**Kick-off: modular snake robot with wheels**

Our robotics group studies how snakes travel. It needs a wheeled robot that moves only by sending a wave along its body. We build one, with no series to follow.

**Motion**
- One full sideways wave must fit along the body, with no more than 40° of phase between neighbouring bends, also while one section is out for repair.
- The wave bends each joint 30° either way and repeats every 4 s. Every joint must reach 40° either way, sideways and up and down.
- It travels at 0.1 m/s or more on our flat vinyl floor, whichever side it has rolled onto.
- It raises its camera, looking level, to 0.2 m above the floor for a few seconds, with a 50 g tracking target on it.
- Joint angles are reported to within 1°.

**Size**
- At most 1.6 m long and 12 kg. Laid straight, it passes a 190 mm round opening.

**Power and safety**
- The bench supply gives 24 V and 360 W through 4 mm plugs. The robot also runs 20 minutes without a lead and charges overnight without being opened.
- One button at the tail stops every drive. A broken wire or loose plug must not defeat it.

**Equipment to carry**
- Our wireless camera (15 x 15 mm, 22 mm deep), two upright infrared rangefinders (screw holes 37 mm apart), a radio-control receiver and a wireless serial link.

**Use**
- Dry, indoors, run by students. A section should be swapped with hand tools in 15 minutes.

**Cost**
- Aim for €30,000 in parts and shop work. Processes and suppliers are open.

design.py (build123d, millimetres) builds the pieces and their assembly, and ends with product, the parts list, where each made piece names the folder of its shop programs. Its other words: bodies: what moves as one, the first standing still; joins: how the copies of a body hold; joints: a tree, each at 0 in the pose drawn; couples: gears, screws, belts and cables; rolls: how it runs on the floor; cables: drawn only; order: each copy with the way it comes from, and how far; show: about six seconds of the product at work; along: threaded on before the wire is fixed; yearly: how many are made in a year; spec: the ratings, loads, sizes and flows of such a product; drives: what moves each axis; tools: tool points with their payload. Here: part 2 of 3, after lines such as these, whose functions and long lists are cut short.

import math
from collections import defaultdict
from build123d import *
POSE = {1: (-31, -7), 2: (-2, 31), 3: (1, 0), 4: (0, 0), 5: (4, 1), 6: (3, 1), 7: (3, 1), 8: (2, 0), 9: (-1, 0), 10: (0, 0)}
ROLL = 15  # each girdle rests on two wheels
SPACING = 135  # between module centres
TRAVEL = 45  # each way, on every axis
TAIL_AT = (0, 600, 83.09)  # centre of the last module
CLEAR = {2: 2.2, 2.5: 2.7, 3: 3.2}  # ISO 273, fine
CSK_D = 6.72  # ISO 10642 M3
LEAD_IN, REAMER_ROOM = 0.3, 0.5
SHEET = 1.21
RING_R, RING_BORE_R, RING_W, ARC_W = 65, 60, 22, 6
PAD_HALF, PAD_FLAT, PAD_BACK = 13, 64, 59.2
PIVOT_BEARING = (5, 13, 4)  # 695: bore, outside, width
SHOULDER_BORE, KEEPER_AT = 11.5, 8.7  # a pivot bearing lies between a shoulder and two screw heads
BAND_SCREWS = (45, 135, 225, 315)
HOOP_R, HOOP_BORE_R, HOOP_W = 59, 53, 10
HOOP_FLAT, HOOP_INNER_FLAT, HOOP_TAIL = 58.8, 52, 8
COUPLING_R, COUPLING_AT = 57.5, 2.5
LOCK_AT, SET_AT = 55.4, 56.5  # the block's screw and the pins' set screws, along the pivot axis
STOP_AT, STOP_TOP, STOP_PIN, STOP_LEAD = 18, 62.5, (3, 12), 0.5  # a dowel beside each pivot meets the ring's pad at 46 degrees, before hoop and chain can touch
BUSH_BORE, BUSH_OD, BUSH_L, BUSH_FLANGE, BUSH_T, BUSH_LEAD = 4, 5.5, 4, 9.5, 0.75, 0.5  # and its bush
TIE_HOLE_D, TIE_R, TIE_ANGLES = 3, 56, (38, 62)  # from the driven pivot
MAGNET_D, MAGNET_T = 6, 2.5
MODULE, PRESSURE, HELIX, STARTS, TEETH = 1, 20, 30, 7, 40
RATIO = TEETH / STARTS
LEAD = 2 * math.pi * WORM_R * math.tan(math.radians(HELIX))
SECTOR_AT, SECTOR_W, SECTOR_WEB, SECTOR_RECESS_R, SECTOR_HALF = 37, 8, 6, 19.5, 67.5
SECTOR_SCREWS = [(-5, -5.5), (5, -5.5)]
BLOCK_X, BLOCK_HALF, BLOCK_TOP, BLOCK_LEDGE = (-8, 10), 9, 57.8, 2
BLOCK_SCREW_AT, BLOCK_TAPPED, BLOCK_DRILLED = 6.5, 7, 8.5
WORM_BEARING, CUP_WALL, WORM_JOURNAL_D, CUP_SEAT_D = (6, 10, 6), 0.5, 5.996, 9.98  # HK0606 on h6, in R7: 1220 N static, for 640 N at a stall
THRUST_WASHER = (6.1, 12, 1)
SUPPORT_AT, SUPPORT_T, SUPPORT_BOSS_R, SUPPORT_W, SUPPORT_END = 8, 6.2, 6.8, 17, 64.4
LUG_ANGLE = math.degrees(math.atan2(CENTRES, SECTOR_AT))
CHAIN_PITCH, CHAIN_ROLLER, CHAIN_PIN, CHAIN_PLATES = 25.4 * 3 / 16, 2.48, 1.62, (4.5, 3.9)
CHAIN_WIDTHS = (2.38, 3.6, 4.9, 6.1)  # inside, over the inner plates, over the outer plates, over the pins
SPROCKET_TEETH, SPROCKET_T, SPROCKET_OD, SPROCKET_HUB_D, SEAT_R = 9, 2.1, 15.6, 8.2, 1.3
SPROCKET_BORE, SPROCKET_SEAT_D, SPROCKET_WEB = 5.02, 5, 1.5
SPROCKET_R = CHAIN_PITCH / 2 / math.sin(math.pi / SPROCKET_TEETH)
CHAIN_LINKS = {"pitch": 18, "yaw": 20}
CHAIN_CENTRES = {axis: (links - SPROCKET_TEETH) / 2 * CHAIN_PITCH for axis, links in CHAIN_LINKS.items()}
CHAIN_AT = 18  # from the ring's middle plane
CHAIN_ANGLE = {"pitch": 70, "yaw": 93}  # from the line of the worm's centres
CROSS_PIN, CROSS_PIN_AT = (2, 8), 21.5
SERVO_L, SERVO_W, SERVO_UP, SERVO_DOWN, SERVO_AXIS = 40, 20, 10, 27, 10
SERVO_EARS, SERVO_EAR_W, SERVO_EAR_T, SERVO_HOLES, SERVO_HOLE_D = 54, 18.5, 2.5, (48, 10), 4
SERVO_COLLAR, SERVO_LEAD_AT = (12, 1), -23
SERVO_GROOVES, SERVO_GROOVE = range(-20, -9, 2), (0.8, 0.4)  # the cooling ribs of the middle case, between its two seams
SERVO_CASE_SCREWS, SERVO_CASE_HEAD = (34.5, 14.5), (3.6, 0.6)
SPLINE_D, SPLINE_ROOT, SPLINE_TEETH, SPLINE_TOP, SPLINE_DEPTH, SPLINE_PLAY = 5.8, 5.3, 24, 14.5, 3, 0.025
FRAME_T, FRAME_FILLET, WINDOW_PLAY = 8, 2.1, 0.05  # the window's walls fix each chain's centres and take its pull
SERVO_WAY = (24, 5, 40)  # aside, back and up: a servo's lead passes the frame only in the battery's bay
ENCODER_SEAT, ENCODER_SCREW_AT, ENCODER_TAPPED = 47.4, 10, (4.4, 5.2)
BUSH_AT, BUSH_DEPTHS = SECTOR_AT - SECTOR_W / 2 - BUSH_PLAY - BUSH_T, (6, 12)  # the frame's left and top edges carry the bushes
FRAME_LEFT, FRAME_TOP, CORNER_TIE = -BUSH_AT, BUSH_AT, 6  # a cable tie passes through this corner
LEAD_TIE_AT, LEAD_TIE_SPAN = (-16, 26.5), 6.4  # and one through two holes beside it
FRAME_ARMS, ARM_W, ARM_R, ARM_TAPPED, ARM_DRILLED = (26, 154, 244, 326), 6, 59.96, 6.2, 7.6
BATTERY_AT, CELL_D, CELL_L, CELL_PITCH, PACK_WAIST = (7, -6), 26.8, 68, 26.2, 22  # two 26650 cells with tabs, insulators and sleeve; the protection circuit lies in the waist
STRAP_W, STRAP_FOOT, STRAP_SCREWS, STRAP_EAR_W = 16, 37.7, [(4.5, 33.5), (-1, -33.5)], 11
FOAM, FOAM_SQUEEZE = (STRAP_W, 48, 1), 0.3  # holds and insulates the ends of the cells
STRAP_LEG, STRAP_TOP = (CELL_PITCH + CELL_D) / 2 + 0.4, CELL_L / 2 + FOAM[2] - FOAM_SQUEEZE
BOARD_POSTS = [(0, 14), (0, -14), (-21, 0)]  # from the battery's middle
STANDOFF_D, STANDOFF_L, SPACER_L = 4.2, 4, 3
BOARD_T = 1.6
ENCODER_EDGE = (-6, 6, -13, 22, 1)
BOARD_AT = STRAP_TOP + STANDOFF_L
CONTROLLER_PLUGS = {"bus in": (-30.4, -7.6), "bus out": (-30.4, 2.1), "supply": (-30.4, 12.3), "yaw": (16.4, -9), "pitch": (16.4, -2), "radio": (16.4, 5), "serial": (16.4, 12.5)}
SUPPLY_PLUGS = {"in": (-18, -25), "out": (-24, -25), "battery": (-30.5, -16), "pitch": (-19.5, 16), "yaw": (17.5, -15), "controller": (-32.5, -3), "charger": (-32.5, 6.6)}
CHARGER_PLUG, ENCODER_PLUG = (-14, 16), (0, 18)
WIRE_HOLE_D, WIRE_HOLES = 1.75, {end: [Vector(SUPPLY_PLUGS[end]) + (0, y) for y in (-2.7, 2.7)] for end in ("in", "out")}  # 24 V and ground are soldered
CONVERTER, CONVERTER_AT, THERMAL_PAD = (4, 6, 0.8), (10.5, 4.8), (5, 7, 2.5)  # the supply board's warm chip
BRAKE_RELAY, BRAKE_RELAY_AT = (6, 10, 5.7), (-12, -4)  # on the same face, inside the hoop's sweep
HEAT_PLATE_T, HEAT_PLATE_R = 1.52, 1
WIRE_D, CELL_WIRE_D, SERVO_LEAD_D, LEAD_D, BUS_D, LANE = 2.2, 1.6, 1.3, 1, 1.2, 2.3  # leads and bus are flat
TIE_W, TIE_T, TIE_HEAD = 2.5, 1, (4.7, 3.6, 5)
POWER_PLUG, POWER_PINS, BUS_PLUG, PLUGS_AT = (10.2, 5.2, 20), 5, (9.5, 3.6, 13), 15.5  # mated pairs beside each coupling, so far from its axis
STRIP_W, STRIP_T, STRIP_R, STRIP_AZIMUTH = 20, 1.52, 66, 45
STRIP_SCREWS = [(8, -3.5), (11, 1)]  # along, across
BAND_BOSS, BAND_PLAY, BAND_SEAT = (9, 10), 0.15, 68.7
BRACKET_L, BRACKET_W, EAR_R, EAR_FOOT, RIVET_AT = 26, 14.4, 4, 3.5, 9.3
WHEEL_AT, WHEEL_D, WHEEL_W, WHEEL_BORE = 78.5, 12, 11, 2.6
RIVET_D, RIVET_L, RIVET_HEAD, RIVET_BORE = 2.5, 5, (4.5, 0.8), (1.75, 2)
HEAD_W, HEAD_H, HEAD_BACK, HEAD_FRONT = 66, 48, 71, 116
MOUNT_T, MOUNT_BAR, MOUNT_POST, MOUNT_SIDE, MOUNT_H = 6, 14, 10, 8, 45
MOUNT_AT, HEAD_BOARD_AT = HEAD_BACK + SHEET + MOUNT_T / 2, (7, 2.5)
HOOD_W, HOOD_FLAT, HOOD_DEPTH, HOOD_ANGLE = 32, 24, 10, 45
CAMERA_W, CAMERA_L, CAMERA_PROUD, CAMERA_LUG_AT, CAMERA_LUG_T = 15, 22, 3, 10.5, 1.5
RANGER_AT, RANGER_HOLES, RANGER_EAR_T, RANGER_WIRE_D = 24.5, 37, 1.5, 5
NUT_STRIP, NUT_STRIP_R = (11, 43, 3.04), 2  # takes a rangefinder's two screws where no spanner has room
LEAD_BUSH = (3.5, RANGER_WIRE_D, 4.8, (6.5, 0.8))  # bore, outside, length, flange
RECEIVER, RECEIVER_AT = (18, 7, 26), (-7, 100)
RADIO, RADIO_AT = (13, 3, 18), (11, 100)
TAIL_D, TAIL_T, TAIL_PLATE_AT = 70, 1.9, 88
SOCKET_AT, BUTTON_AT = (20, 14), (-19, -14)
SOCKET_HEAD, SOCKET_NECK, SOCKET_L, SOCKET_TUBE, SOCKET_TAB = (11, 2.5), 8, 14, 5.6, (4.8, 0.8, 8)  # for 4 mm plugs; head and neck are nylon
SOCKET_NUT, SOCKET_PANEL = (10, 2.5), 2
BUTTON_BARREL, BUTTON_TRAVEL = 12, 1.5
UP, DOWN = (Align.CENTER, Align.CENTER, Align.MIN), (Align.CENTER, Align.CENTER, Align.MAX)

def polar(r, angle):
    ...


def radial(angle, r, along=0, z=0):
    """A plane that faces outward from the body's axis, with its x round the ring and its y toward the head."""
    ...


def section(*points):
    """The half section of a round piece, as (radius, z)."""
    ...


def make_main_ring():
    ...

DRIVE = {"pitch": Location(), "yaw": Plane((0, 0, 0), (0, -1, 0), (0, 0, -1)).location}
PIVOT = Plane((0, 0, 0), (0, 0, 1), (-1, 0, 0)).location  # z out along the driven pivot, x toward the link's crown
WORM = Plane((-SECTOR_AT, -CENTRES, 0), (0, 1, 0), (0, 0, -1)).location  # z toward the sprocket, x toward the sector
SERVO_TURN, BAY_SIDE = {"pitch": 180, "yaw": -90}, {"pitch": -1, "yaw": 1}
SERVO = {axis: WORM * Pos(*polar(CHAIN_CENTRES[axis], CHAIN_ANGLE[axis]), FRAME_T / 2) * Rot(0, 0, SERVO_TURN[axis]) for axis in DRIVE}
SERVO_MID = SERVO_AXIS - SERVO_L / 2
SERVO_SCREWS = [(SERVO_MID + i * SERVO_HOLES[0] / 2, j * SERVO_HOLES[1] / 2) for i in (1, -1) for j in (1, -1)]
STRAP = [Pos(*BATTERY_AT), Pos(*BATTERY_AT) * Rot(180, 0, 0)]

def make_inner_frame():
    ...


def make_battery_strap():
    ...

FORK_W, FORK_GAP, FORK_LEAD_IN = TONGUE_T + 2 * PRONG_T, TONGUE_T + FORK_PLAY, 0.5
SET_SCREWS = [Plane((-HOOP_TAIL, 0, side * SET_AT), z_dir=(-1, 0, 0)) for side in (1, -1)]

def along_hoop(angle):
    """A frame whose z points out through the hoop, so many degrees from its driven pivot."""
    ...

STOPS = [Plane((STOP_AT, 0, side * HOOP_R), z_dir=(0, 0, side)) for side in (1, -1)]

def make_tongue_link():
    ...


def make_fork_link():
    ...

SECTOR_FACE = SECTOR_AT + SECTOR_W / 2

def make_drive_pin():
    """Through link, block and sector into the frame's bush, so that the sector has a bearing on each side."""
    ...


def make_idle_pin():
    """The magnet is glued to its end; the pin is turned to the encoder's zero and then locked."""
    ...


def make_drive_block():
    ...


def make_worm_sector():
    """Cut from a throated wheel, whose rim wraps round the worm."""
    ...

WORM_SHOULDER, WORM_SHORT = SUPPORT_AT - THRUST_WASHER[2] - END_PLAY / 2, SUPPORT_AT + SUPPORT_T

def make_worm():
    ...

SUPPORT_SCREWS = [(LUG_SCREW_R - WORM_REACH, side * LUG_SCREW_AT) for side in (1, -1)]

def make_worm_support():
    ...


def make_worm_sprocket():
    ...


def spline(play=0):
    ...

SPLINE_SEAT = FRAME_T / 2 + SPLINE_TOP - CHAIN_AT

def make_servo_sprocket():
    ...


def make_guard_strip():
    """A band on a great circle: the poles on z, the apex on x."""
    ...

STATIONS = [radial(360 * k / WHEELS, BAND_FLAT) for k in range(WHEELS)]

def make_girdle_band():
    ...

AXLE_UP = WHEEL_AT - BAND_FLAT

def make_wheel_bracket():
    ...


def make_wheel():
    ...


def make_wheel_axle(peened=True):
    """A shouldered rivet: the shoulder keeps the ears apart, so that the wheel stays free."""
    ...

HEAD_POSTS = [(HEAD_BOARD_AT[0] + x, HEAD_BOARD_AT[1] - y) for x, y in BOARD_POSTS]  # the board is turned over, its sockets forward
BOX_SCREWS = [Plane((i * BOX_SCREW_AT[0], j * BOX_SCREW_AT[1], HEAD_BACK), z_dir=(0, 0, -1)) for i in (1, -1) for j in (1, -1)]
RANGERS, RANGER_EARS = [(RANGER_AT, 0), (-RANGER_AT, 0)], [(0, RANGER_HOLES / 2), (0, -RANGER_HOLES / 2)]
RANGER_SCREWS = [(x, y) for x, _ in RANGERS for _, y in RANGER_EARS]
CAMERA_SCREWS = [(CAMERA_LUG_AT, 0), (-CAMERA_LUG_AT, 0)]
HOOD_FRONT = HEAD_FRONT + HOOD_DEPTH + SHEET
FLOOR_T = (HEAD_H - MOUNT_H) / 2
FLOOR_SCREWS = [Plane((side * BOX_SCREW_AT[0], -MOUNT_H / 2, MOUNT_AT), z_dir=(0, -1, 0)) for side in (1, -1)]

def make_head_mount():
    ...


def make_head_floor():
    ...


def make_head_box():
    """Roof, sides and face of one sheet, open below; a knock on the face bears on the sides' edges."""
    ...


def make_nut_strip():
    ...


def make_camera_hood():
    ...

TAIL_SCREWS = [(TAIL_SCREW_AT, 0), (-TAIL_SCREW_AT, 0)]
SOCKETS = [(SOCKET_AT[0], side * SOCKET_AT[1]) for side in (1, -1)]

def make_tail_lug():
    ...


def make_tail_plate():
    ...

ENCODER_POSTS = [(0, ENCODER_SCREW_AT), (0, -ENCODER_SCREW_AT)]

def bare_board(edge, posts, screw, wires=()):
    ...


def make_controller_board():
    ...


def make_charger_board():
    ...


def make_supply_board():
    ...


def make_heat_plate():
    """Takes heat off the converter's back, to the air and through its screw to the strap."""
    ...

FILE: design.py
def make_encoder_board():
    return bare_board(ENCODER_EDGE, ENCODER_POSTS, 2)


# ================================================================ bought parts

SCREW_HEADS = {("ISO7380", 2.5): (4.7, 1.4, 1.5), ("ISO7380", 3): (5.7, 1.65, 2), ("ISO4762", 2.5): (4.5, 2.5, 2), ("ISO4762", 3): (5.5, 3, 2.5),
               ("ISO7045", 2): (4, 1.6, 0), ("ISO10642", 3): (CSK_D, 1.86, 2), ("ISO4026", 2.5): (2.5, 0, 1.3), ("ISO7380-2", 3): (6.9, 1.65, 2)}  # head, its height, key


def make_screw(standard, d, length):
    head, k, key = SCREW_HEADS[standard, d]
    r, top = head / 2, 0 if standard in ("ISO10642", "ISO4026") else k
    crown = {"ISO4762": [(r, 0), (r, k)], "ISO10642": [(d / 2, -k), (r, 0)], "ISO4026": [(r, 0)],
             "ISO7380-2": [(r, 0), (r, 0.4 * k), (0.75 * r, 0.4 * k), (0.45 * r, k)]}.get(standard, [(r, 0), (r, 0.25 * k), (0.55 * r, k)])
    start = [] if top == 0 else [(d / 2, 0)]
    half = section((0, -length), (0.38 * d, -length), (d / 2, 0.12 * d - length), *start, *crown, (0, top))
    with BuildPart() as screw:
        revolve(half)
        with BuildSketch(Plane.XY.offset(top)):
            if key:
                RegularPolygon(key / 2, 6, major_radius=False)
            else:
                Rectangle(0.45 * head, 0.5)
                Rectangle(0.5, 0.45 * head)
        extrude(amount=-0.42 * d, mode=Mode.SUBTRACT)
    return screw.part


def make_nut(d, flats, height):
    with BuildPart() as nut:
        with BuildSketch():
            RegularPolygon(flats / 2, 6, major_radius=False)
            Circle(d / 2, mode=Mode.SUBTRACT)
        extrude(amount=height)
    return nut.part


def make_sleeve(bore, outside, length, flange=None):
    """A bearing's ring, a spacer, a standoff or, without a bore, a magnet."""
    with BuildPart() as sleeve:
        Cylinder(outside / 2, length, align=UP)
        if flange:
            Cylinder(flange[0] / 2, flange[1], align=UP)
        if bore:
            Hole(bore / 2)
    return sleeve.part


def make_pivot_bush():
    with BuildPart() as bush:
        with Locations((0, 0, BUSH_T - BUSH_L)):
            Cylinder(BUSH_OD / 2, BUSH_L, align=UP)
        chamfer(bush.edges().filter_by(GeomType.CIRCLE).sort_by(Axis.Z)[0], BUSH_LEAD, BUSH_LEAD * math.tan(math.radians(30)), reference=bush.faces().filter_by(GeomType.CYLINDER)[0])
        Cylinder(BUSH_FLANGE / 2, BUSH_T, align=UP)
        Cylinder(BUSH_BORE / 2, 3 * BUSH_L, mode=Mode.SUBTRACT)
        rims = bush.edges().filter_by(GeomType.CIRCLE).group_by(Axis.Z)[-1].sort_by(SortBy.RADIUS)
        chamfer(rims[0], 0.3 * BUSH_T)
        fillet(rims[-1], 0.2 * BUSH_T)
    return bush.part


def make_dowel_pin():
    d, length = STOP_PIN
    with BuildPart() as pin:
        with Locations((0, 0, STOP_LEAD)):
            Cylinder(d / 2, length - STOP_LEAD, align=UP)
        fillet(pin.edges().sort_by(Axis.Z)[-1], 0.08 * d)
        Cone(d / 2 - STOP_LEAD * math.tan(math.radians(15)), d / 2, STOP_LEAD, align=UP)
    return pin.part


def make_bearing_cup():
    bore, outside, width = WORM_BEARING
    with BuildPart() as cup:
        Cylinder(outside / 2, width, align=UP)
        chamfer(cup.edges().filter_by(GeomType.CIRCLE), LEAD_IN)
        with Locations((0, 0, CUP_WALL)):
            Cylinder(outside / 2 - CUP_WALL, width - 2 * CUP_WALL, align=UP, mode=Mode.SUBTRACT)
        Hole(bore / 2 + 0.3)
    return cup.part


def make_bearing_needles():
    bore, outside, width = WORM_BEARING
    with BuildPart() as needles:
        with Locations((0, 0, width / 2)):
            Cylinder(outside / 2 - CUP_WALL - 0.02, width - 2 * CUP_WALL - 0.2)
        Hole(bore / 2)
    return needles.part


def make_rivet():
    # Drawn as bought; once set, its tip is rolled over inside the band
    (head, k), (bore, deep) = RIVET_HEAD, RIVET_BORE
    dome = (head**2 / 4 + (0.75 * k) ** 2) / (1.5 * k)
    with BuildPart() as rivet:
        Cylinder(head / 2, k, align=UP)
        with Locations((0, 0, k - dome)):
            Sphere(dome, mode=Mode.INTERSECT)
        revolve(section((0, 0), (RIVET_D / 2, 0), (RIVET_D / 2, -RIVET_L), (bore / 2, -RIVET_L), (bore / 2, 0.8 * deep - RIVET_L), (0, deep - RIVET_L)))
    return rivet.part


def make_cable_tie():
    """Through the hoop's hole and over three wires on its back."""
    w, inner = HOOP_W / 2, TIE_R + 0.8
    right = [(w, inner), (w, HOOP_R + 0.2), (LANE + WIRE_D / 2, HOOP_R + WIRE_D + 0.1)]
    with BuildPart() as tie:
        with BuildSketch(Plane.YZ):
            loop = Polygon(*right, *[(-y, z) for y, z in right[::-1]], align=None)
            offset(amount=TIE_T)
            add(loop, mode=Mode.SUBTRACT)
        extrude(amount=TIE_W / 2, both=True)
        with Locations((0, w, inner - TIE_T)):
            Box(*TIE_HEAD, align=(Align.CENTER, Align.MIN, Align.MIN))
    return tie.part


def make_frame_tie():
    """Through the frame's corner and over the two power wires, so that their solder joints lie still."""
    x, y = FRAME_LEFT, FRAME_TOP
    with BuildPart() as tie:
        with BuildSketch():
            loop = Polygon((x, y - CORNER_TIE), (x + CORNER_TIE, y), (x + 2 * LANE, y + LANE), (x, y + LANE), align=None)
            offset(amount=TIE_T)
            add(loop, mode=Mode.SUBTRACT)
        extrude(amount=TIE_W / 2, both=True)
        with Locations((x, y)):
            Box(TIE_HEAD[1], TIE_HEAD[2], TIE_HEAD[0], align=(Align.MAX, Align.CENTER, Align.CENTER))
    return tie.part


def make_lead_tie():
    """Through two holes of the frame: over the incoming power wires behind it, and over both bus leads in front."""
    w, front, rear = LEAD_TIE_SPAN / 2 - TIE_T / 2, FRAME_T / 2 + BUS_D + 0.1, FRAME_T / 2 + WIRE_D + 0.1
    with BuildPart() as tie:
        with BuildSketch(Plane.XZ):
            with Locations((0, (front - rear) / 2)):
                RectangleRounded(2 * (w + TIE_T), front + rear + 2 * TIE_T, 2 * TIE_T)
                RectangleRounded(2 * w, front + rear, TIE_T, mode=Mode.SUBTRACT)
        extrude(amount=TIE_W / 2, both=True)
        with Locations((0, 0, front)):
            Box(TIE_HEAD[2], TIE_HEAD[0], TIE_HEAD[1], align=UP)
    return tie.part


def make_plug_pair(size, d, ways):
    """Plug and socket of a cable joint, mated; two bevelled edges key them. They hang in their leads, which are tied on both sides."""
    with BuildPart() as pair:
        Box(*size)
        chamfer(pair.edges().filter_by(Axis.Z).group_by(Axis.X)[-1], size[1] / 4)
        with GridLocations(POWER_PINS, 0, ways, 1):
            Hole(d / 2 + 0.1)
    return pair.part


def make_pad(size):
    with BuildPart() as pad:
        Box(*size, align=DOWN)
    return pad.part


def make_converter_chip():
    with BuildPart() as chip:
        Box(*CONVERTER, align=UP)
    return chip.part


def make_brake_relay():
    """Shorts the servos' 6 V line whenever the converter is off."""
    with BuildPart() as relay:
        Box(*BRAKE_RELAY, align=UP)
    return relay.part


def make_spring_pin():
    with BuildPart() as pin:
        Cylinder(CROSS_PIN[0] / 2, CROSS_PIN[1])
        Hole(CROSS_PIN[0] / 2 - 0.4)
        with Locations((0, -CROSS_PIN[0] / 2)):
            Box(0.24, *CROSS_PIN, mode=Mode.SUBTRACT)
    return pin.part


def make_chain(axis):
    """Closed round a sprocket on z and one on x; a pin stands on y."""
    far, run, wrap = Vector(CHAIN_CENTRES[axis], 0), CHAIN_CENTRES[axis] / CHAIN_PITCH, 360 / SPROCKET_TEETH
    half = [Vector(s * CHAIN_PITCH, SPROCKET_R) if s < run else far + Vector(*polar(SPROCKET_R, 90 - (s - run) * wrap)) for s in range(CHAIN_LINKS[axis] // 2)]
    pins = half + [far - p for p in half]
    links = list(zip(pins, pins[1:] + pins[:1]))
    with BuildPart() as chain:
        with Locations(*pins):
            Cylinder(CHAIN_PIN / 2, CHAIN_WIDTHS[3])
            Cylinder(CHAIN_ROLLER / 2, CHAIN_WIDTHS[0])
        for k in (0, 1):  # inner plates, then outer plates
            thick = (CHAIN_WIDTHS[k + 1] - CHAIN_WIDTHS[k]) / 2
            with BuildSketch(Plane.XY.offset(CHAIN_WIDTHS[k] / 2), Plane.XY.offset(-CHAIN_WIDTHS[k + 1] / 2)):
                for a, b in links[k::2]:
                    SlotCenterPoint((a + b) / 2, a, CHAIN_PLATES[k])
            extrude(amount=thick)
    return chain.part


def make_servo_case():
    with BuildPart() as case:
        with BuildSketch(Plane.XY.offset(-SERVO_DOWN)):
            with Locations((SERVO_MID, 0)):
                RectangleRounded(SERVO_L, SERVO_W, 2)
        extrude(amount=SERVO_DOWN + SERVO_UP)
        with BuildSketch():
            with Locations((SERVO_MID, 0)):
                RectangleRounded(SERVO_EARS, SERVO_EAR_W, 1.5)
            with Locations(*SERVO_SCREWS):
                Circle(SERVO_HOLE_D / 2, mode=Mode.SUBTRACT)
        extrude(amount=SERVO_EAR_T)
        with Locations((0, 0, SERVO_UP)):
            Cylinder(SERVO_COLLAR[0] / 2, SERVO_COLLAR[1], align=UP)
            Hole(SPLINE_D / 2 + 0.05, 3)
        with Locations((SERVO_AXIS, 0, SERVO_LEAD_AT)):
            Box(2, 5, 3, mode=Mode.SUBTRACT)  # the lead leaves here
        with Locations(*[(SERVO_MID, side * SERVO_W / 2, z) for side in (1, -1) for z in SERVO_GROOVES]):
            Box(SERVO_L, 2 * SERVO_GROOVE[1], SERVO_GROOVE[0], mode=Mode.SUBTRACT)
        with Locations(Plane((SERVO_MID, 0, -SERVO_DOWN), (1, 0, 0), (0, 0, -1))):
            with GridLocations(*SERVO_CASE_SCREWS, 2, 2):
                Hole(SERVO_CASE_HEAD[0] / 2, SERVO_CASE_HEAD[1])  # the case screws' sunk heads
    return case.part


def make_servo_output():
    with BuildPart() as output:
        with Locations((0, 0, SERVO_UP - 3)):
            Cylinder(SPLINE_D / 2, 3 + SERVO_COLLAR[1], align=UP)
        with BuildSketch(Plane.XY.offset(SERVO_UP + SERVO_COLLAR[1])):
            Polygon(*spline(), align=None)
        extrude(amount=SPLINE_TOP - SERVO_UP - SERVO_COLLAR[1])
        with Locations((0, 0, SPLINE_TOP)):
            Hole(3 / 2, 6)
    return output.part


def make_battery_pack():
    with BuildPart() as pack:
        with BuildSketch():
            with Locations((0, CELL_PITCH / 2), (0, -CELL_PITCH / 2)):
                Circle(CELL_D / 2)
            Rectangle(PACK_WAIST, CELL_PITCH)
        extrude(amount=CELL_L / 2, both=True)
        chamfer(pack.edges().group_by(Axis.Z)[0] + pack.edges().group_by(Axis.Z)[-1], 1.2)
    return pack.part


def make_rangefinder():
    with BuildPart() as ranger:
        with BuildSketch():
            SlotCenterToCenter(RANGER_HOLES, 7.5, rotation=90)
            with Locations(*RANGER_EARS):
                Circle(CLEAR[3] / 2, mode=Mode.SUBTRACT)
        extrude(amount=RANGER_EAR_T)
        Box(13, 29.5, 6.3, align=UP)
        Box(8.4, 29.5, 11.5, align=UP)
        with BuildSketch(Plane.XY.offset(11.5)):  # emitter and detector lenses
            with Locations((0, 10)):
                Circle(3.6)
            with Locations((0, -6)):
                SlotOverall(16, 7.2, rotation=90)
        extrude(amount=2)
    return ranger.part


def make_camera():
    with BuildPart() as camera:
        with BuildSketch(Plane.XY.offset(CAMERA_PROUD)):
            RectangleRounded(CAMERA_W, CAMERA_W, 1)
        extrude(amount=-CAMERA_L)
        with BuildSketch():
            SlotCenterToCenter(2 * CAMERA_LUG_AT, 4.6)
            with Locations(*CAMERA_SCREWS):
                Circle(CLEAR[2] / 2, mode=Mode.SUBTRACT)
        extrude(amount=CAMERA_LUG_T)
        with Locations((0, 0, CAMERA_PROUD)):
            Cylinder(5.5, 1, align=UP)
            with Locations((0, 0, 1)):
                Cone(1.5, 4, 1.5, align=DOWN, mode=Mode.SUBTRACT)
    return camera.part


def make_radio(size):
    with BuildPart() as radio:
        Box(*size, align=(Align.CENTER, Align.MIN, Align.CENTER))
        fillet(radio.edges().filter_by(Axis.Y), 1)
    return radio.part


def make_socket():
    with BuildPart() as socket:
        Cylinder(SOCKET_HEAD[0] / 2, SOCKET_HEAD[1], align=UP)
        chamfer(socket.edges().sort_by(Axis.Z)[-1], 0.5)
        Cylinder(SOCKET_NECK / 2, SOCKET_L, align=DOWN)
        Hole(SOCKET_TUBE / 2)
    return socket.part


def make_socket_contact():
    with BuildPart() as contact:
        with Locations((0, 0, -SOCKET_L)):
            Cylinder(SOCKET_TUBE / 2, SOCKET_L + SOCKET_HEAD[1], align=UP)
            Box(*SOCKET_TAB, align=DOWN)
        with Locations((0, 0, SOCKET_HEAD[1])):
            Hole(4 / 2, SOCKET_L)
    return contact.part


def make_socket_nut():
    with BuildPart() as nut:
        with BuildSketch(Plane.XY.offset(-SOCKET_PANEL)):
            RegularPolygon(SOCKET_NUT[0] / 2, 6, major_radius=False, rotation=30)
            Circle(SOCKET_NECK / 2 + 0.02, mode=Mode.SUBTRACT)
        extrude(amount=-SOCKET_NUT[1])
    return nut.part


def make_button_body():
    with BuildPart() as body:
        Cylinder(7, 1.5, align=UP)
        chamfer(body.edges().sort_by(Axis.Z)[-1], 0.8)
        Cylinder(BUTTON_BARREL / 2, 12, align=DOWN)
        Cylinder(5, 18, align=DOWN)
        with Locations((2.5, 0, -18), (-2.5, 0, -18)):
            Box(0.5, 2.2, 5, align=DOWN)
        Hole(4.6, 1 + BUTTON_TRAVEL)
    return body.part


def make_button_cap():
    with BuildPart() as cap:
        with Locations((0, 0, -1)):
            Cylinder(4.5, 4.5, align=UP)
        fillet(cap.edges().sort_by(Axis.Z)[-1], 0.25)
    return cap.part


# ================================================================ where every copy stands, and how it gets there

MODULES = sorted(POSE)
LAST, MIDDLE = MODULES[-1], MODULES[len(MODULES) // 2]
RING_AT, LINK_AT = {}, {LAST + 1: Pos(*TAIL_AT) * Rot(90, 0, 0) * Rot(0, 0, -ROLL) * Pos(0, 0, -SPACING)}
for i in reversed(MODULES):  # link i joins ring i to the module ahead of it
    RING_AT[i] = LINK_AT[i + 1] * Pos(0, 0, SPACING) * Rot(0, POSE[i][0], 0)
    LINK_AT[i] = RING_AT[i] * Rot(-POSE[i][1], 0, 0)
HEAD, TAIL = LINK_AT[1], LINK_AT[LAST + 1] * Pos(0, 0, SPACING - TAIL_PLATE_AT)

PLACES, BODIES = defaultdict(list), defaultdict(list, {f"link {MIDDLE}": []})
ORDER, JOINS, JOINTS, COUPLES, DRIVES, ROLLERS, TIES = [], [], [], [], [], [], defaultdict(list)
OVER = Rot(180, 0, 0)
ENCODER = PIVOT * OVER * Pos(0, 0, ENCODER_SEAT)
PLUGS = Pos(*polar(PLUGS_AT, 135), SPACING / 2) * Plane((0, 0, 0), (1, 1, -2), (1, 1, 1)).location  # z along the wires, y away from the coupling
BUS_PLUGS = PLUGS * Pos(0, (POWER_PLUG[1] + BUS_PLUG[1]) / 2 + 1)


def point(place, *p):
    return [round(v, 4) for v in (place * Pos(*(p or (0, 0, 0)))).position]


def way(place, *d):
    return [round(v, 6) for v in Vector(point(place, *[100 * c for c in d])).sub(Vector(point(place))).normalized()]


class Group:
    """What is put together on the bench before it goes into the robot."""

    def __init__(self, name, body):
        self.name, self.body, self.steps = name, body, []

    def copy(self, piece, place, body=None):
        PLACES[piece].append(place)
        BODIES[body or self.body].append(f"{piece}-{len(PLACES[piece])}")
        return BODIES[body or self.body][-1]

    def step(self, copies, place, come=(0, 0, 1), travel=15, **words):
        self.steps.append({"put": copies, "from": way(place, *come), "travel": travel, **words} if self.steps else {"put": copies})
        return copies

    def step_round(self, copies, frame, moves):
        """Round a corner: the moves lead from its place outward, along the frame's axes."""
        self.steps.append({"put": copies, "path": [point(Location((0, 0, 0), frame.orientation), *move) for move in moves]})
        return copies

    def put(self, piece, place, come=(0, 0, 1), travel=15, body=None, **words):
        return self.step([self.copy(piece, place, body)], place, come, travel, **words)[0]

    def put_all(self, piece, place, spots, travel=12):
        return self.step([self.copy(piece, place * Pos(*p)) for p in spots], place, travel=travel)

    def put_unit(self, pieces, place, moving, come=(0, 0, 1), travel=15):
        """A bought unit: its fixed part, and its moving part on another body."""
        return self.step([self.copy(pieces[0], place), self.copy(pieces[1], place, moving)], place, come, travel)

    def put_round(self, piece, place, frame, moves, body=None):
        return self.step_round([self.copy(piece, place, body)], frame, moves)[0]

    def take(self, group, place, come=(0, 0, 1), travel=15):
        ORDER.append({"group": group.name, "steps": group.steps})
        self.step([f"@{group.name}"], place, come, travel)


def hinge(name, on, moves, place, axis=(0, 0, 1), **words):
    JOINTS.append({"name": name, "type": "hinge", "on": on, "moves": moves, "at": point(place), "axis": way(place, *axis), **words})


def link_of(i, axis):
    return f"link {i + (axis == 'yaw')}"


def turn_of(i, axis):
    """How far a link stands turned in its ring."""
    return POSE[i][1] if axis == "pitch" else -POSE[i][0]


def hoop_at(i, axis):
    return RING_AT[i] * DRIVE[axis] * PIVOT * Rot(0, 0, turn_of(i, axis))


def worm_turn(i, axis):
    """Of the seven ways in which the worm meshes, the one that puts its sprocket's teeth in the chain."""
    tooth = 360 / SPROCKET_TEETH
    off = lambda turn: abs((turn - CHAIN_ANGLE[axis] - 90 + tooth / 2) % tooth - tooth / 2)
    return min((turn_of(i, axis) * RATIO + 360 * k / STARTS for k in range(STARTS)), key=off)


def chain_at(i, axis):
    return RING_AT[i] * DRIVE[axis] * WORM * Rot(0, 0, CHAIN_ANGLE[axis]) * Pos(0, 0, CHAIN_AT)

def build_frame(i):
    frame, servos = Group(f"frame {i}", f"ring {i}"), {}
    plate = frame.put("Inner frame", RING_AT[i])
    ties = [frame.copy("Frame tie", RING_AT[i]), frame.copy("Lead tie", RING_AT[i] * Pos(*LEAD_TIE_AT))]
    JOINS.extend([tie, plate, "tie"] for tie in ties)
    TIES[i] += ties
    for axis, drive in DRIVE.items():
        JOINS.append([frame.put("Pivot bush", RING_AT[i] * drive * PIVOT * Pos(0, 0, BUSH_AT), travel=6), plate, "press"])
        seat = RING_AT[i] * drive * ENCODER
        frame.put("Encoder board", seat)
        frame.put_all("Encoder screw", seat * Pos(0, 0, BOARD_T), ENCODER_POSTS)
        case, shaft = RING_AT[i] * drive * SERVO[axis], f"{axis} {i} servo"
        output = chain_at(i, axis) * Pos(CHAIN_CENTRES[axis], 0) * Rot(0, 0, -90)
        unit = [frame.copy("Servo case", case), frame.copy("Servo output", output * Pos(0, 0, FRAME_T / 2 - CHAIN_AT), shaft)]
        aside, back, up = SERVO_WAY
        frame.step_round(unit, case, [(0, aside * BAY_SIDE[axis], 0), (-back, 0, 0), (0, 0, up)])
        frame.put_all("Servo screw", case * Pos(0, 0, SERVO_EAR_T), SERVO_SCREWS)
        servos[axis] = unit, frame.put("Servo sprocket", output, body=shaft)
        frame.put("Sprocket screw", output * Pos(0, 0, SPLINE_SEAT + SPROCKET_WEB), body=shaft)
        hinge(shaft, f"ring {i}", shaft, output)
    return frame, servos


def build_link(i, axis, at):
    link = Group(f"{axis} link {i}", link_of(i, axis))
    hoop = link.put("Tongue link" if axis == "pitch" else "Fork link", at)
    link.put("Drive block", at, (0, 0, -1))
    link.put("Block screw", at * Plane((BLOCK_SCREW_AT, -BLOCK_HALF, LOCK_AT), z_dir=(0, -1, 0)).location)
    sector = link.put("Worm sector", at * Pos(0, 0, SECTOR_AT), (0, 0, -1))
    link.put_all("Sector screw", at * Pos(0, 0, SECTOR_FACE - SECTOR_WEB) * Rot(0, 180, 0), SECTOR_SCREWS)
    for stop in STOPS:
        JOINS.append([link.put("Stop pin", at * stop.offset(STOP_TOP - STOP_PIN[1] - HOOP_R).location, travel=10), hoop, "press"])
    ties = [link.copy("Cable tie", at * along_hoop(angle)) for angle in TIE_ANGLES]
    JOINS.extend([tie, hoop, "tie"] for tie in ties)
    TIES[i] += ties
    return link, sector


def build_drive(module, i, axis, servo, servo_sprocket):
    base, ring, link, shaft = RING_AT[i] * DRIVE[axis], f"ring {i}", link_of(i, axis), f"{axis} {i} worm"
    at = hoop_at(i, axis)
    group, sector = build_link(i, axis, at)
    module.take(group, at, (1, 0, 0), 80)
    for piece, end in (("Drive pin", Location()), ("Idle pin", OVER)):
        pad, pivot = base * PIVOT * end, Group(f"{axis} {piece.lower()} {i}", ring)
        pin = pivot.put(piece, at * end, body=link)
        _, inner = pivot.put_unit(("Pivot bearing outer", "Pivot bearing inner"), pad * Pos(0, 0, PAD_FLAT - PIVOT_BEARING[2]), link, travel=8)
        JOINS.append([inner, pin, "press"])
        if piece == "Idle pin":
            JOINS.append([pivot.put("Encoder magnet", at * end * Pos(0, 0, HOOP_INNER_FLAT), (0, 0, -1), 5, body=link), pin, "glue"])
        module.take(pivot, pad, travel=40)
        module.put_all("Keeper screw", pad * Pos(0, 0, PAD_FLAT), [(0, KEEPER_AT), (0, -KEEPER_AT)])
    for screw in SET_SCREWS:
        module.put("Set screw", at * screw.location, travel=8, body=link)
    turned = base * WORM * Rot(0, 0, worm_turn(i, axis))
    worm = module.put("Worm", turned, travel=28, body=shaft, lead=LEAD, at=point(turned))
    for name, side in (("long", Location()), ("short", OVER)):
        end, bearing = base * WORM * Rot(0, 0, -90 - LUG_ANGLE) * side, Group(f"{axis} {name} support {i}", ring)
        module.put("Thrust washer", end * Pos(0, 0, SUPPORT_AT - THRUST_WASHER[2]), travel=20)
        support = bearing.put("Worm support", end * Pos(0, 0, SUPPORT_AT))
        cup, _ = bearing.put_unit(("Worm bearing cup", "Worm bearing needles"), end * Pos(0, 0, WORM_SHORT - WORM_BEARING[2]), shaft, travel=8)
        JOINS.append([cup, support, "press"])
        module.take(bearing, end, travel=20)
        module.put_all("Support screw", end * Pos(0, 0, WORM_SHORT), SUPPORT_SCREWS)
    sprocket = module.put("Worm sprocket", turned * Pos(0, 0, CHAIN_AT), body=shaft)
    outward = Vector(way(turned, 1, 0, 0)).dot(Vector(way(chain_at(i, axis), -1, 0, 0))) > 0
    cross_pin = module.put("Cross pin", turned * Pos(0, 0, CROSS_PIN_AT) * Rot(0, 90 if outward else -90, 0), travel=11, body=shaft)
    JOINS.append([cross_pin, sprocket, "press"])
    chain = module.copy(f"{axis.title()} chain", chain_at(i, axis))
    module.steps.append({"put": [chain], "in_place": "opened"})

    # The tree of joints grows from the middle link; pitch counts upward and yaw to the left, seen from the tail.
    name, drawn, from_ring = f"{axis} {i}", POSE[i][axis == "pitch"], i < MIDDLE if axis == "pitch" else i >= MIDDLE
    sense = 1 if axis == "pitch" else -1
    hinge(name, *((ring, link) if from_ring else (link, ring)), at, (0, 0, sense if from_ring else -sense), range=[-TRAVEL - drawn, TRAVEL - drawn])
    hinge(shaft, ring, shaft, turned)
    COUPLES.append({"follows": shaft, "drive": name, "ratio": sense * RATIO, "between": [worm, sector]})
    COUPLES.append({"follows": f"{name} servo", "drive": shaft, "between": [servo_sprocket, sprocket], "belt": chain})
    # 1.6 and 2.4 N m at the servo, half of it lost. Each module lies on its own wheels; a joint lifts two modules and the head at most.
    DRIVES.append({"joint": name, "by": servo, "rated": 4.5, "peak": 6.7, "speed": 70})


def build_power(module, i):
    module.put("Battery pack", RING_AT[i] * STRAP[0], travel=70)
    for side, (first, second) in zip(STRAP, (("Controller board", "Charger board"), ("Supply board", "Heat plate"))):
        at, strap = RING_AT[i] * side, Group(f"{first.lower()} strap {i}", f"ring {i}")
        sheet = strap.put("Battery strap", at)
        posts = strap.step([strap.copy("Clinch standoff", at * Pos(*p, STRAP_TOP)) for p in BOARD_POSTS], at, (0, 0, -1), 6)
        JOINS.extend([post, sheet, "press"] for post in posts)
        JOINS.append([strap.put("Foam pad", at * Pos(0, 0, STRAP_TOP), (0, 0, -1), 35), sheet, "glue"])
        module.take(strap, at, travel=35)
        module.put_all("Strap screw", at * Pos(0, 0, FRAME_T / 2 + SHEET), STRAP_SCREWS)
        top = at * Pos(0, 0, BOARD_AT)
        face, upper = top * Pos(0, 0, BOARD_T), top * Pos(0, 0, BOARD_T + SPACER_L)
        board = module.put(first, top)
        if second == "Heat plate":
            JOINS.append([module.put("Converter chip", face * Pos(*CONVERTER_AT)), board, "solder"])
            JOINS.append([module.put("Brake relay", face * Pos(*BRAKE_RELAY_AT)), board, "solder"])
            module.put_all("Board screw", face, BOARD_POSTS[1:])
            module.put_all("Board spacer", face, BOARD_POSTS[:1])
            sink = Group(f"heat plate {i}", f"ring {i}")
            plate = sink.put(second, upper)
            JOINS.append([sink.put("Thermal pad", upper * Pos(*CONVERTER_AT), (0, 0, -1), 5), plate, "glue"])
            module.take(sink, upper)
            module.put_all("Stack screw", upper * Pos(0, 0, HEAT_PLATE_T), BOARD_POSTS[:1])
        else:
            module.put_all("Board spacer", face, BOARD_POSTS)
            module.put(second, upper)
            module.put_all("Stack screw", upper * Pos(0, 0, BOARD_T), BOARD_POSTS)


def build_girdle(i):
    girdle = Group(f"girdle {i}", f"ring {i}")
    band = girdle.put("Girdle band", RING_AT[i])
    for k, station in enumerate(STATIONS):
        at, name = RING_AT[i] * station.location, f"wheel {i}.{k + 1}".replace(".", " no ")
        axle = at * Pos(0, 0, AXLE_UP) * Rot(0, 90, 0)
        bracket = girdle.put("Wheel bracket", at)
        rivets = girdle.put_all("Bracket rivet", at * Pos(0, 0, SHEET), [(0, RIVET_AT), (0, -RIVET_AT)], 6)
        JOINS.extend([rivet, band, "stake"] for rivet in rivets)
        wheel = girdle.put("Wheel", axle, (-1, 0, 0), body=name)
        JOINS.append([girdle.put("Wheel axle", axle, travel=18), bracket, "stake"])
        hinge(name, f"ring {i}", name, axle)
        if point(axle)[2] < WHEEL_D:
            ROLLERS.append([name, wheel])
    return girdle


def build_module(i):
    at, module = RING_AT[i], Group(f"module {i}", f"ring {i}")
    module.put("Main ring", at)
    frame, servos = build_frame(i)
    module.take(frame, at, travel=45)
    for angle in FRAME_ARMS:
        module.put("Frame screw", at * radial(angle, RING_R).location)
    build_power(module, i)
    for axis in DRIVE:
        build_drive(module, i, axis, *servos[axis])
    module.steps.append({"put": TIES[i], "in_place": "tied"})  # the leads are plugged and tied while the cage is open
    for drive in DRIVE.values():
        for side in (0, 180):
            strip = at * drive * Rot(0, 0, side) * Rot(0, STRIP_AZIMUTH - 90, 0) * Rot(90, 0, 0) * Rot(180, 0, 0)
            module.put("Guard strip", strip, (1, 0, 0), 70)
            for end in (1, -1):
                module.put_all("Strip screw", strip * Rot(90 - 90 * end, 0, 0) * Pos(0, 0, PAD_FLAT + STRIP_T), [(s, end * w) for s, w in STRIP_SCREWS], 8)
    module.take(build_girdle(i), at, travel=100)
    for angle in BAND_SCREWS:
        module.put("Band screw", at * radial(angle, BAND_SEAT).location)
    return module


HEAD_BOARD = Pos(*HEAD_BOARD_AT, MOUNT_AT + MOUNT_T / 2 + SPACER_L + BOARD_T) * OVER


def build_head():
    head, box = Group("head", "link 1"), Group("box", "link 1")
    box.put("Head box", HEAD)
    front, back = HEAD * Pos(0, 0, HEAD_FRONT), HEAD * Pos(0, 0, HEAD_FRONT - SHEET) * Rot(0, 180, 0)
    from_below = [(0, 0, -6), (0, -HEAD_H, 0)]
    for spot in RANGERS:
        strip = box.put_round("Nut strip", back * Pos(*spot), HEAD, from_below)
        JOINS.append([box.put_round("Lead bush", back * Pos(*spot, NUT_STRIP[2] + LEAD_BUSH[3][1]) * OVER, HEAD, from_below), strip, "press"])
    box.put_all("Rangefinder", front, RANGERS)
    box.put_all("Rangefinder screw", front * Pos(0, 0, RANGER_EAR_T), RANGER_SCREWS)
    box.put_all("Camera standoff", front, CAMERA_SCREWS)
    box.put_all("Camera screw", back, CAMERA_SCREWS)
    box.put("Camera hood", HEAD)
    box.put("Camera", HEAD * Pos(0, 0, HOOD_FRONT), travel=25)
    box.put_all("Camera screw", HEAD * Pos(0, 0, HOOD_FRONT + CAMERA_LUG_T), CAMERA_SCREWS)
    head.put("Head mount", HEAD)
    head.put_all("Board spacer", HEAD * Pos(0, 0, MOUNT_AT + MOUNT_T / 2), HEAD_POSTS)
    head.put("Controller board", HEAD * HEAD_BOARD, (0, 0, -1))
    head.put_all("Stack screw", HEAD * Pos(0, 0, HEAD_BOARD.position.Z), HEAD_POSTS)
    floor = head.put("Head floor", HEAD, (0, -1, 0))
    for screw in FLOOR_SCREWS:
        head.put("Floor screw", HEAD * screw.offset(FLOOR_T).location)
    for piece, (x, z) in (("Radio receiver", RECEIVER_AT), ("Wireless link", RADIO_AT)):
        JOINS.append([head.put(piece, HEAD * Pos(x, -MOUNT_H / 2, z), (0, 1, 0), 50), floor, "glue"])  # adhesive tape
    head.take(box, HEAD, (0, 1, 0), 55)
    for screw in BOX_SCREWS:
        head.put("Head screw", HEAD * screw.location)
    return head


def build_tail():
    tail, rear = Group("tail", f"link {LAST + 1}"), TAIL * Pos(0, 0, -TAIL_T)
    outside = lambda p: rear * Pos(*p) * OVER
    tail.put("Tail plate", TAIL)
    for piece, p in zip(("Plus socket", "Minus socket"), SOCKETS):
        tail.put_unit((piece, "Socket contact"), outside(p), tail.body, travel=25)
        tail.put("Socket nut", TAIL * Pos(*p, -SOCKET_PANEL) * OVER, (0, 0, -1), 25)
    button = tail.put_unit(("Off button", "Off button cap"), outside(BUTTON_AT), "off button", travel=25)
    tail.put("Button nut", TAIL * Pos(*BUTTON_AT), travel=25)
    JOINTS.append({"name": "off button", "type": "slide", "on": tail.body, "moves": "off button", "at": point(outside(BUTTON_AT)), "axis": way(TAIL, 0, 0, 1), "range": [0, BUTTON_TRAVEL], "holds_by": button})
    tail.put("Tail lug", TAIL)
    tail.put_all("Strap screw", rear * OVER, TAIL_SCREWS)
    return tail


def build_robot():
    robot = Group("robot", None)
    robot.take(build_head(), HEAD)
    for i in MODULES + [LAST + 1]:
        robot.take(build_module(i) if i <= LAST else build_tail(), LINK_AT[i], (0, 0, -1), 25)
        for side in (1, -1):
            fork = LINK_AT[i] * Plane((side * COUPLING_AT, side * FORK_W / 2, COUPLING_R), z_dir=(0, side, 0)).location
            robot.put("Coupling screw", fork, body=f"link {i}")
        if i == 1:
            robot.put_round("Bus plug", HEAD * BUS_PLUGS, HEAD, [(0, 0, -5), (0, HEAD_H, 0)], "link 1")
        else:
            for piece, place in (("Power plug", PLUGS), ("Bus plug", BUS_PLUGS)):
                robot.step([robot.copy(piece, LINK_AT[i] * place, f"link {i}")], LINK_AT[i], (-6, -2, 1), 60)  # from the right, between the strips
    ORDER.extend(robot.steps)


build_robot()


# ================================================================ cables

RED, BLACK, GREY, YELLOW = (f"{colour} rubber" for colour in ("red", "black", "grey", "yellow"))
CONTROLLER_AT, SUPPLY_AT = (side * Pos(0, 0, BOARD_AT) for side in STRAP)
CHARGER_AT = CONTROLLER_AT * Pos(0, 0, BOARD_T + SPACER_L)
ENCODER_MOUTH = (ENCODER_PLUG[0], ENCODER_PLUG[1] + 3, BOARD_T + 1.5)
SMALL_PLUG, LARGE_PLUG, SERVO_PLUG = 3, 8.5, 4.5  # from the board, or the socket's middle, to its mouth
LARGE_PLUG_OUT = 10  # the battery's plug stands so far out of its socket
CABLES = []


def on(body, place, *spots):
    return [(body, Vector(point(place, *p))) for p in spots]


def cable(d, finish, *stretches):
    route = [stop for stretch in stretches for stop in stretch]
    legs = [b[1] - a[1] for a, b in zip(route, route[1:])]
    headings = [(a / a.dot(a) + b / b.dot(b)).normalized() for a, b in zip(legs[:1] + legs, legs + legs[-1:])]  # along the circle through three stops
    CABLES.append({"d": d, "finish": finish, "through": [[body, [round(v, 2) for v in p], [round(v, 3) for v in h]] for (body, p), h in zip(route, headings)]})


def plug(body, board, spot, depth=SMALL_PLUG, lead=2.5):
    """Out of a socket on a board's underside."""
    return on(body, board, (*spot, -depth), (*spot, -depth - lead))


def wire_module(i):
    body, at = f"ring {i}", RING_AT[i]
    via = lambda *spots: on(body, at, *spots)
    controller = lambda name: plug(body, at * CONTROLLER_AT, CONTROLLER_PLUGS[name])[::-1]
    supply = lambda name: plug(body, at * SUPPLY_AT, SUPPLY_PLUGS[name])[::-1]
    servo_ways = {"pitch": [(-16.5, -42, 12), (-16.5, -46, 0), (-16, -42, -16), (-13.5, -35.5, -31)], "yaw": [(32.5, 28, -22), (35.5, 22, -30), (36, 13.5, -34)]}
    encoder_ways = {"pitch": [(47, -28, 7), (39, -23, 18), (28, -11, 27)], "yaw": [(28, -46, 8), (27, -31, 21), (24.5, -19, 28)]}
    for axis, out in (("pitch", Vector(0, 1)), ("yaw", Vector(1, 0))):
        case, seat = at * DRIVE[axis] * SERVO[axis], at * DRIVE[axis] * ENCODER
        mouth = [Vector(*SUPPLY_PLUGS[axis], -2.5) + out * (SERVO_PLUG + k) for k in (2.5, 0)]
        cable(SERVO_LEAD_D, YELLOW, on(body, case, *[(SERVO_AXIS + k, 0, SERVO_LEAD_AT) for k in (-1, 2)]), via(*servo_ways[axis]), on(body, at * SUPPLY_AT, *mouth))
        cable(LEAD_D, RED, on(body, seat, ENCODER_MOUTH, Vector(ENCODER_MOUTH) + (0, 2.5)), via(*encoder_ways[axis]), controller(axis))
    cable(LEAD_D, GREY, controller("supply")[::-1], via((-24.5, 12, 26), (-29, 22, 13), (-35.5, 24.5, 0), (-32, 19, -14), (-29.5, 8, -24), (-26, -1, -29)), supply("controller"))
    charger = on(body, at * CHARGER_AT, *[(CHARGER_PLUG[0], CHARGER_PLUG[1] + k, BOARD_T + 1.5) for k in (3, 5.5)])
    cable(LEAD_D, RED, charger, via((-10, 22.5, 41), (-23, 24, 22), (-33, 24, 8), (-37, 23.5, 0), (-33.5, 18, -14), (-30.5, 5, -24), (-27, -9.5, -29)), supply("charger"))
    for k, (d, finish) in zip((1, 0, -1), ((CELL_WIRE_D, RED), (CELL_WIRE_D, BLACK), (LEAD_D, YELLOW))):  # plus, minus and thermistor
        x, pin = BATTERY_AT[0] - PACK_WAIST / 2, Vector(SUPPLY_PLUGS["battery"]) + (0, -3 * k)
        cable(d, finish, via((x, BATTERY_AT[1] + 1.8 * k, -26), (x - 1, BATTERY_AT[1] + 1.8 * k, -26), (-10.5, 1 + 2.5 * k, -22), (-13, 9 + 3 * k, -16), (-20, 10.5 + 3 * k, -15.5)),
              plug(body, at * SUPPLY_AT, tuple(pin)[:2], LARGE_PLUG, LARGE_PLUG_OUT)[::-1])


def on_hoop(i, axis, lane):
    """From beside the driven pivot, along the hoop's back under both ties, toward the crown."""
    back = HOOP_R + WIRE_D / 2 + 0.05
    stops = [(26, 12.5 + lane, HOOP_BORE_R - 4), (25.5, 10.5 + lane, HOOP_R - 3)] if axis == "pitch" else [(14.5, 11.5 + lane, HOOP_R - 2)]
    stops += [(30.5, 5 + lane, back + 1)] + [(a, lane, back) for a in (TIE_ANGLES[0], sum(TIE_ANGLES) / 2, TIE_ANGLES[1])]
    return [stop for angle, y, r in stops for stop in on(link_of(i, axis), hoop_at(i, axis) * along_hoop(angle), (0, y, r))]


def into_plug(link, line, end):
    """Into the rear (-1) or front (1) of a coupling's plugs."""
    place, size, x = (BUS_PLUGS, BUS_PLUG, 0) if line == 2 else (PLUGS, POWER_PLUG, (line - 0.5) * POWER_PINS)
    return on(f"link {link}", LINK_AT[link] * place, *[(x, 0, end * z) for z in (size[2] / 2 + 2.5, size[2] / 2, 0)])


def way_out(i, line):
    """Line 0 is 24 V, 1 ground, 2 the bus: from its board through a tie on the frame, and forward over the pitch link to its plug."""
    body, at = f"ring {i}", RING_AT[i]
    if line == 2:
        x, y, z = LEAD_TIE_AT[0] - BUS_D, LEAD_TIE_AT[1], (FRAME_T + BUS_D) / 2 + 0.05
        start = plug(body, at * CONTROLLER_AT, CONTROLLER_PLUGS["bus out"]) + on(body, at, (-22, 1, 27.5), (-19, 12, 22), (x, y - 8, z + 3), (x, y - 2, z), (x, y, z), (x, y + 2, z))
        start += on(body, at, (-19, 36, 9), (-24, 37, 20), (-32, 27, 25))
    else:
        k, x, y = 2.5 * line, FRAME_LEFT + LANE * (1.5 - line), FRAME_TOP + LANE / 2
        start = plug(body, at * SUPPLY_AT, tuple(WIRE_HOLES["out"][line])[:2], 0, 6) + on(body, at, (-23 - k, 28 - k, -19), (x, y + 0.3, -6), (x, y, 0), (x, y + 0.5, 5))
        start += on(body, at, (-29.5 - k, 37, 13), (-30 - k, 33, 22), (-33.5 - k, 22.5, 22))  # slack for the pitch axis's whole range
    return start + on_hoop(i, "pitch", LANE * (line - 1)) + into_plug(i, line, -1)


def way_in(i, line):
    """From its plug over the yaw link, in a loop with slack for the axis's whole range, and through a tie on the frame to its board."""
    body, at = f"ring {i}", RING_AT[i]
    if line == 2:
        x, y, z = LEAD_TIE_AT[0] + BUS_D, LEAD_TIE_AT[1], (FRAME_T + BUS_D) / 2 + 0.05
        end = on(body, at, (-23, 52, 2), (-21, 46, 9), (x - 1, 36, 7.5), (x, y + 2, z), (x, y, z), (x, y - 2, z), (x, y - 8, z + 3), (-16, 10, 23), (-20, -8, 28))
        end += plug(body, at * CONTROLLER_AT, CONTROLLER_PLUGS["bus in"])[::-1]
    else:
        x, y, z = LEAD_TIE_AT[0] + LANE * (line - 0.5), LEAD_TIE_AT[1], -(FRAME_T + WIRE_D) / 2 - 0.05
        end = on(body, at, (x - 0.5, 47, 0), (x - 0.5, 43.5, 0), (x, FRAME_TOP, z), (x, y + 2, z), (x, y - 2, z), (x, 18, -11), (x + 1.5, 19 - 2 * line, -22))
        end += plug(body, at * SUPPLY_AT, tuple(WIRE_HOLES["in"][line])[:2], 0, 6)[::-1]
    return into_plug(i + 1, line, 1)[::-1] + on_hoop(i, "yaw", (0, -LANE, LANE)[line])[::-1] + end


def wire_head():
    via = lambda *spots: on("link 1", HEAD, *spots)
    controller = lambda name: plug("link 1", HEAD * HEAD_BOARD, CONTROLLER_PLUGS[name])[::-1]
    cable(BUS_D, GREY, into_plug(1, 2, 1)[::-1], via((-8, 21.3, 77), (-10, 21.6, 83), (-16, 19, 90), (-22, 13, 92)), controller("bus in"))
    cable(LEAD_D, YELLOW, via((RANGER_AT, 0, HEAD_FRONT), (RANGER_AT, 0, 104)), controller("pitch"))
    cable(LEAD_D, YELLOW, via((-RANGER_AT, 0, HEAD_FRONT), (-RANGER_AT, 0, 110), (-12, 10, 101), (16, 12, 96)), controller("yaw"))
    cable(LEAD_D, RED, via((0, 0, HOOD_FRONT + CAMERA_PROUD - CAMERA_L), (0, 0, 104), (-7, 0, 98), (-18, 0, 95)), controller("bus out"))
    for name, size, (x, z), bow in (("radio", RECEIVER, RECEIVER_AT, (14, -3.5, 96)), ("serial", RADIO, RADIO_AT, (19.5, -11, 96))):
        top = size[1] - MOUNT_H / 2
        cable(LEAD_D, GREY, via((x, top, z), (x, top + 3, z), bow), controller(name))


def wire_tail():
    body, tab = f"link {LAST + 1}", SOCKET_L + 0.6 * SOCKET_TAB[2] - TAIL_T
    bows = [[(8, 8, 17), (6, -7, 16), (2, -13, 13), (-13, -9, 7), (-20, -2, 10)], [(8, -12, 14), (-5, -12, 6), (-18, -4, 6)]]
    for line, ((x, y), finish) in enumerate(zip(SOCKETS, (RED, BLACK))):
        cable(WIRE_D, finish, on(body, TAIL, (x, y, tab), (x - 4, y, tab), *bows[line]), into_plug(LAST + 1, line, -1))
    for side, finish in ((1, YELLOW), (-1, GREY)):  # FEED and RUN
        x, y = BUTTON_AT[0] + 2.5 * side, BUTTON_AT[1]
        cable(LEAD_D, finish, on(body, TAIL, (x, y, 20), (x, y, 22), (-22.5 + 1.5 * side, -5, 26), (-24 + side, 2, 15)), into_plug(LAST + 1, 2, -1))


for i in MODULES:
    wire_module(i)
    for line, (d, finish) in enumerate(((WIRE_D, RED), (WIRE_D, BLACK), (BUS_D, GREY))):
        cable(d, finish, way_in(i, line))
        if i > 1 or line == 2:
            cable(d, finish, way_out(i, line))
wire_head()
wire_tail()

SCREWS = {  # those in metal are set with medium-strength threadlocker
    "Encoder screw": ("ISO7045", 2, 5), "Servo screw": ("ISO7380-2", 3, 10), "Sprocket screw": ("ISO7380", 3, 6), "Frame screw": ("ISO7380", 2.5, 10),
    "Strap screw": ("ISO7380", 3, 6), "Stack screw": ("ISO7380", 3, 10), "Board screw": ("ISO7380", 3, 5), "Block screw": ("ISO7380", 2.5, 10),
    "Sector screw": ("ISO7380", 3, 12), "Keeper screw": ("ISO7380", 3, 4), "Set screw": ("ISO4026", 2.5, 5), "Support screw": ("ISO10642", 3, 10),
    "Strip screw": ("ISO7380", 2.5, 5), "Band screw": ("ISO7380", 3, 8), "Coupling screw": ("ISO4762", 2.5, 12), "Rangefinder screw": ("ISO7380", 3, 6),
    "Camera screw": ("ISO7045", 2, 5), "Head screw": ("ISO7380", 2.5, 6), "Floor screw": ("ISO7380", 2.5, 5),
}


def copies(name, piece=None):
    piece = piece or make_screw(*SCREWS[name])
    return [place * piece for place in PLACES[name]]


if __name__ == "__main__":
    assembly = Compound(children=[
        *copies("Main ring", make_main_ring()),  # Main ring
        *copies("Inner frame", make_inner_frame()),  # Inner frame
        *copies("Tongue link", make_tongue_link()),  # Tongue link
        *copies("Fork link", make_fork_link()),  # Fork link
        *copies("Drive pin", make_drive_pin()),  # Drive pin
        *copies("Idle pin", make_idle_pin()),  # Idle pin
        *copies("Drive block", make_drive_block()),  # Drive block
        *copies("Worm sector", make_worm_sector()),  # Worm sector
        *copies("Worm", make_worm()),  # Worm
        *copies("Worm support", make_worm_support()),  # Worm support
        *copies("Worm sprocket", make_worm_sprocket()),  # Worm sprocket
        *copies("Servo sprocket", make_servo_sprocket()),  # Servo sprocket
        *copies("Battery strap", make_battery_strap()),  # Battery strap
        *copies("Guard strip", make_guard_strip()),  # Guard strip
        *copies("Girdle band", make_girdle_band()),  # Girdle band
        *copies("Wheel bracket", make_wheel_bracket()),  # Wheel bracket
        *copies("Wheel", make_wheel()),  # Wheel
        *copies("Wheel axle", make_wheel_axle()),  # Wheel axle
        *copies("Head mount", make_head_mount()),  # Head mount
        *copies("Head floor", make_head_floor()),  # Head floor
        *copies("Head box", make_head_box()),  # Head box
        *copies("Nut strip", make_nut_strip()),  # Nut strip
        *copies("Camera hood", make_camera_hood()),  # Camera hood
        *copies("Tail lug", make_tail_lug()),  # Tail lug
        *copies("Tail plate", make_tail_plate()),  # Tail plate
        *copies("Controller board", make_controller_board()),  # Controller board
        *copies("Charger board", make_charger_board()),  # Charger board
        *copies("Supply board", make_supply_board()),  # Supply board
        *copies("Encoder board", make_encoder_board()),  # Encoder board
        *copies("Heat plate", make_heat_plate()),  # Heat plate
        *copies("Servo case", make_servo_case()),  # Servo case
        *copies("Servo output", make_servo_output()),  # Servo output
        *copies("Battery pack", make_battery_pack()),  # Battery pack
        *copies("Foam pad", make_pad(FOAM)),  # Foam pad
        *copies("Thermal pad", make_pad(THERMAL_PAD)),  # Thermal pad
        *copies("Converter chip", make_converter_chip()),  # Converter chip
        *copies("Brake relay", make_brake_relay()),  # Brake relay
        *copies("Frame tie", make_frame_tie()),  # Frame tie
        *copies("Lead tie", make_lead_tie()),  # Lead tie
        *copies("Power plug", make_plug_pair(POWER_PLUG, WIRE_D, 2)),  # Power plug
        *copies("Bus plug", make_plug_pair(BUS_PLUG, BUS_D, 1)),  # Bus plug
        *copies("Rangefinder", make_rangefinder()),  # Rangefinder
        *copies("Camera", make_camera()),  # Camera
        *copies("Pitch chain", make_chain("pitch")),  # Pitch chain
        *copies("Yaw chain", make_chain("yaw")),  # Yaw chain
        *copies("Pivot bearing outer", make_sleeve(8.1, *PIVOT_BEARING[1:])),  # Pivot bearing outer
        *copies("Pivot bearing inner", make_sleeve(PIVOT_BEARING[0], 7.6, PIVOT_BEARING[2])),  # Pivot bearing inner
        *copies("Pivot bush", make_pivot_bush()),  # Pivot bush
        *copies("Worm bearing cup", make_bearing_cup()),  # Worm bearing cup
        *copies("Worm bearing needles", make_bearing_needles()),  # Worm bearing needles
        *copies("Thrust washer", make_sleeve(*THRUST_WASHER)),  # Thrust washer

        *copies("Encoder magnet", make_sleeve(0, MAGNET_D, MAGNET_T)),  # Encoder magnet
        *copies("Cross pin", make_spring_pin()),  # Cross pin
        *copies("Stop pin", make_dowel_pin()),  # Stop pin
        *copies("Clinch standoff", make_sleeve(3, STANDOFF_D, STANDOFF_L)),  # Clinch standoff
        *copies("Board spacer", make_sleeve(CLEAR[3], 6, SPACER_L)),  # Board spacer
        *copies("Bracket rivet", make_rivet()),  # Bracket rivet
        *copies("Lead bush", make_sleeve(*LEAD_BUSH)),  # Lead bush
        *copies("Camera standoff", make_nut(2, 4, HOOD_DEPTH)),  # Camera standoff
        *copies("Radio receiver", make_radio(RECEIVER)),  # Radio receiver
        *copies("Wireless link", make_radio(RADIO)),  # Wireless link
        *copies("Plus socket", make_socket()),  # Plus socket
        *copies("Minus socket", make_socket()),  # Minus socket
        *copies("Socket contact", make_socket_contact()),  # Socket contact
        *copies("Socket nut", make_socket_nut()),  # Socket nut
        *copies("Off button", make_button_body()),  # Off button
        *copies("Off button cap", make_button_cap()),  # Off button cap
        *copies("Button nut", make_nut(BUTTON_BARREL, 14, 3)),  # Button nut
        *copies("Cable tie", make_cable_tie()),  # Cable tie
        *copies("Encoder screw"),  # Encoder screw
        *copies("Servo screw"),  # Servo screw
        *copies("Sprocket screw"),  # Sprocket screw
        *copies("Frame screw"),  # Frame screw
        *copies("Strap screw"),  # Strap screw
        *copies("Stack screw"),  # Stack screw
        *copies("Board screw"),  # Board screw
        *copies("Block screw"),  # Block screw
        *copies("Sector screw"),  # Sector screw
        *copies("Keeper screw"),  # Keeper screw
        *copies("Set screw"),  # Set screw
        *copies("Support screw"),  # Support screw
        *copies("Strip screw"),  # Strip screw
        *copies("Band screw"),  # Band screw
        *copies("Coupling screw"),  # Coupling screw
        *copies("Rangefinder screw"),  # Rangefinder screw
        *copies("Camera screw"),  # Camera screw
        *copies("Head screw"),  # Head screw
        *copies("Floor screw"),  # Floor screw
    ])


def made(name, material, finish, **words):
    return {name: {"folder": name.lower().replace(" ", "_"), "material": material, "finish": finish, **words}}


def thread(male, d, pitch, start, end):
    return [{"male": male, "d": d, "pitch": pitch, "from": [0, 0, start], "to": [0, 0, end]}]


SERVO_NAME = "hobby servo standard 62 g, coreless digital, titanium gears, turns on and on, 6 V 3 A, 2.4 N m stall"
WORM_BEARING_NAME = "drawn cup needle bearing HK0606, 6 x 10 x 6"
BUTTON_NAME = "panel push button 12 mm, latching, raised, normally closed, 2 A"
SOCKET_NAME = "4 mm socket, hole 8.2 mm, 24 A, 60 V"
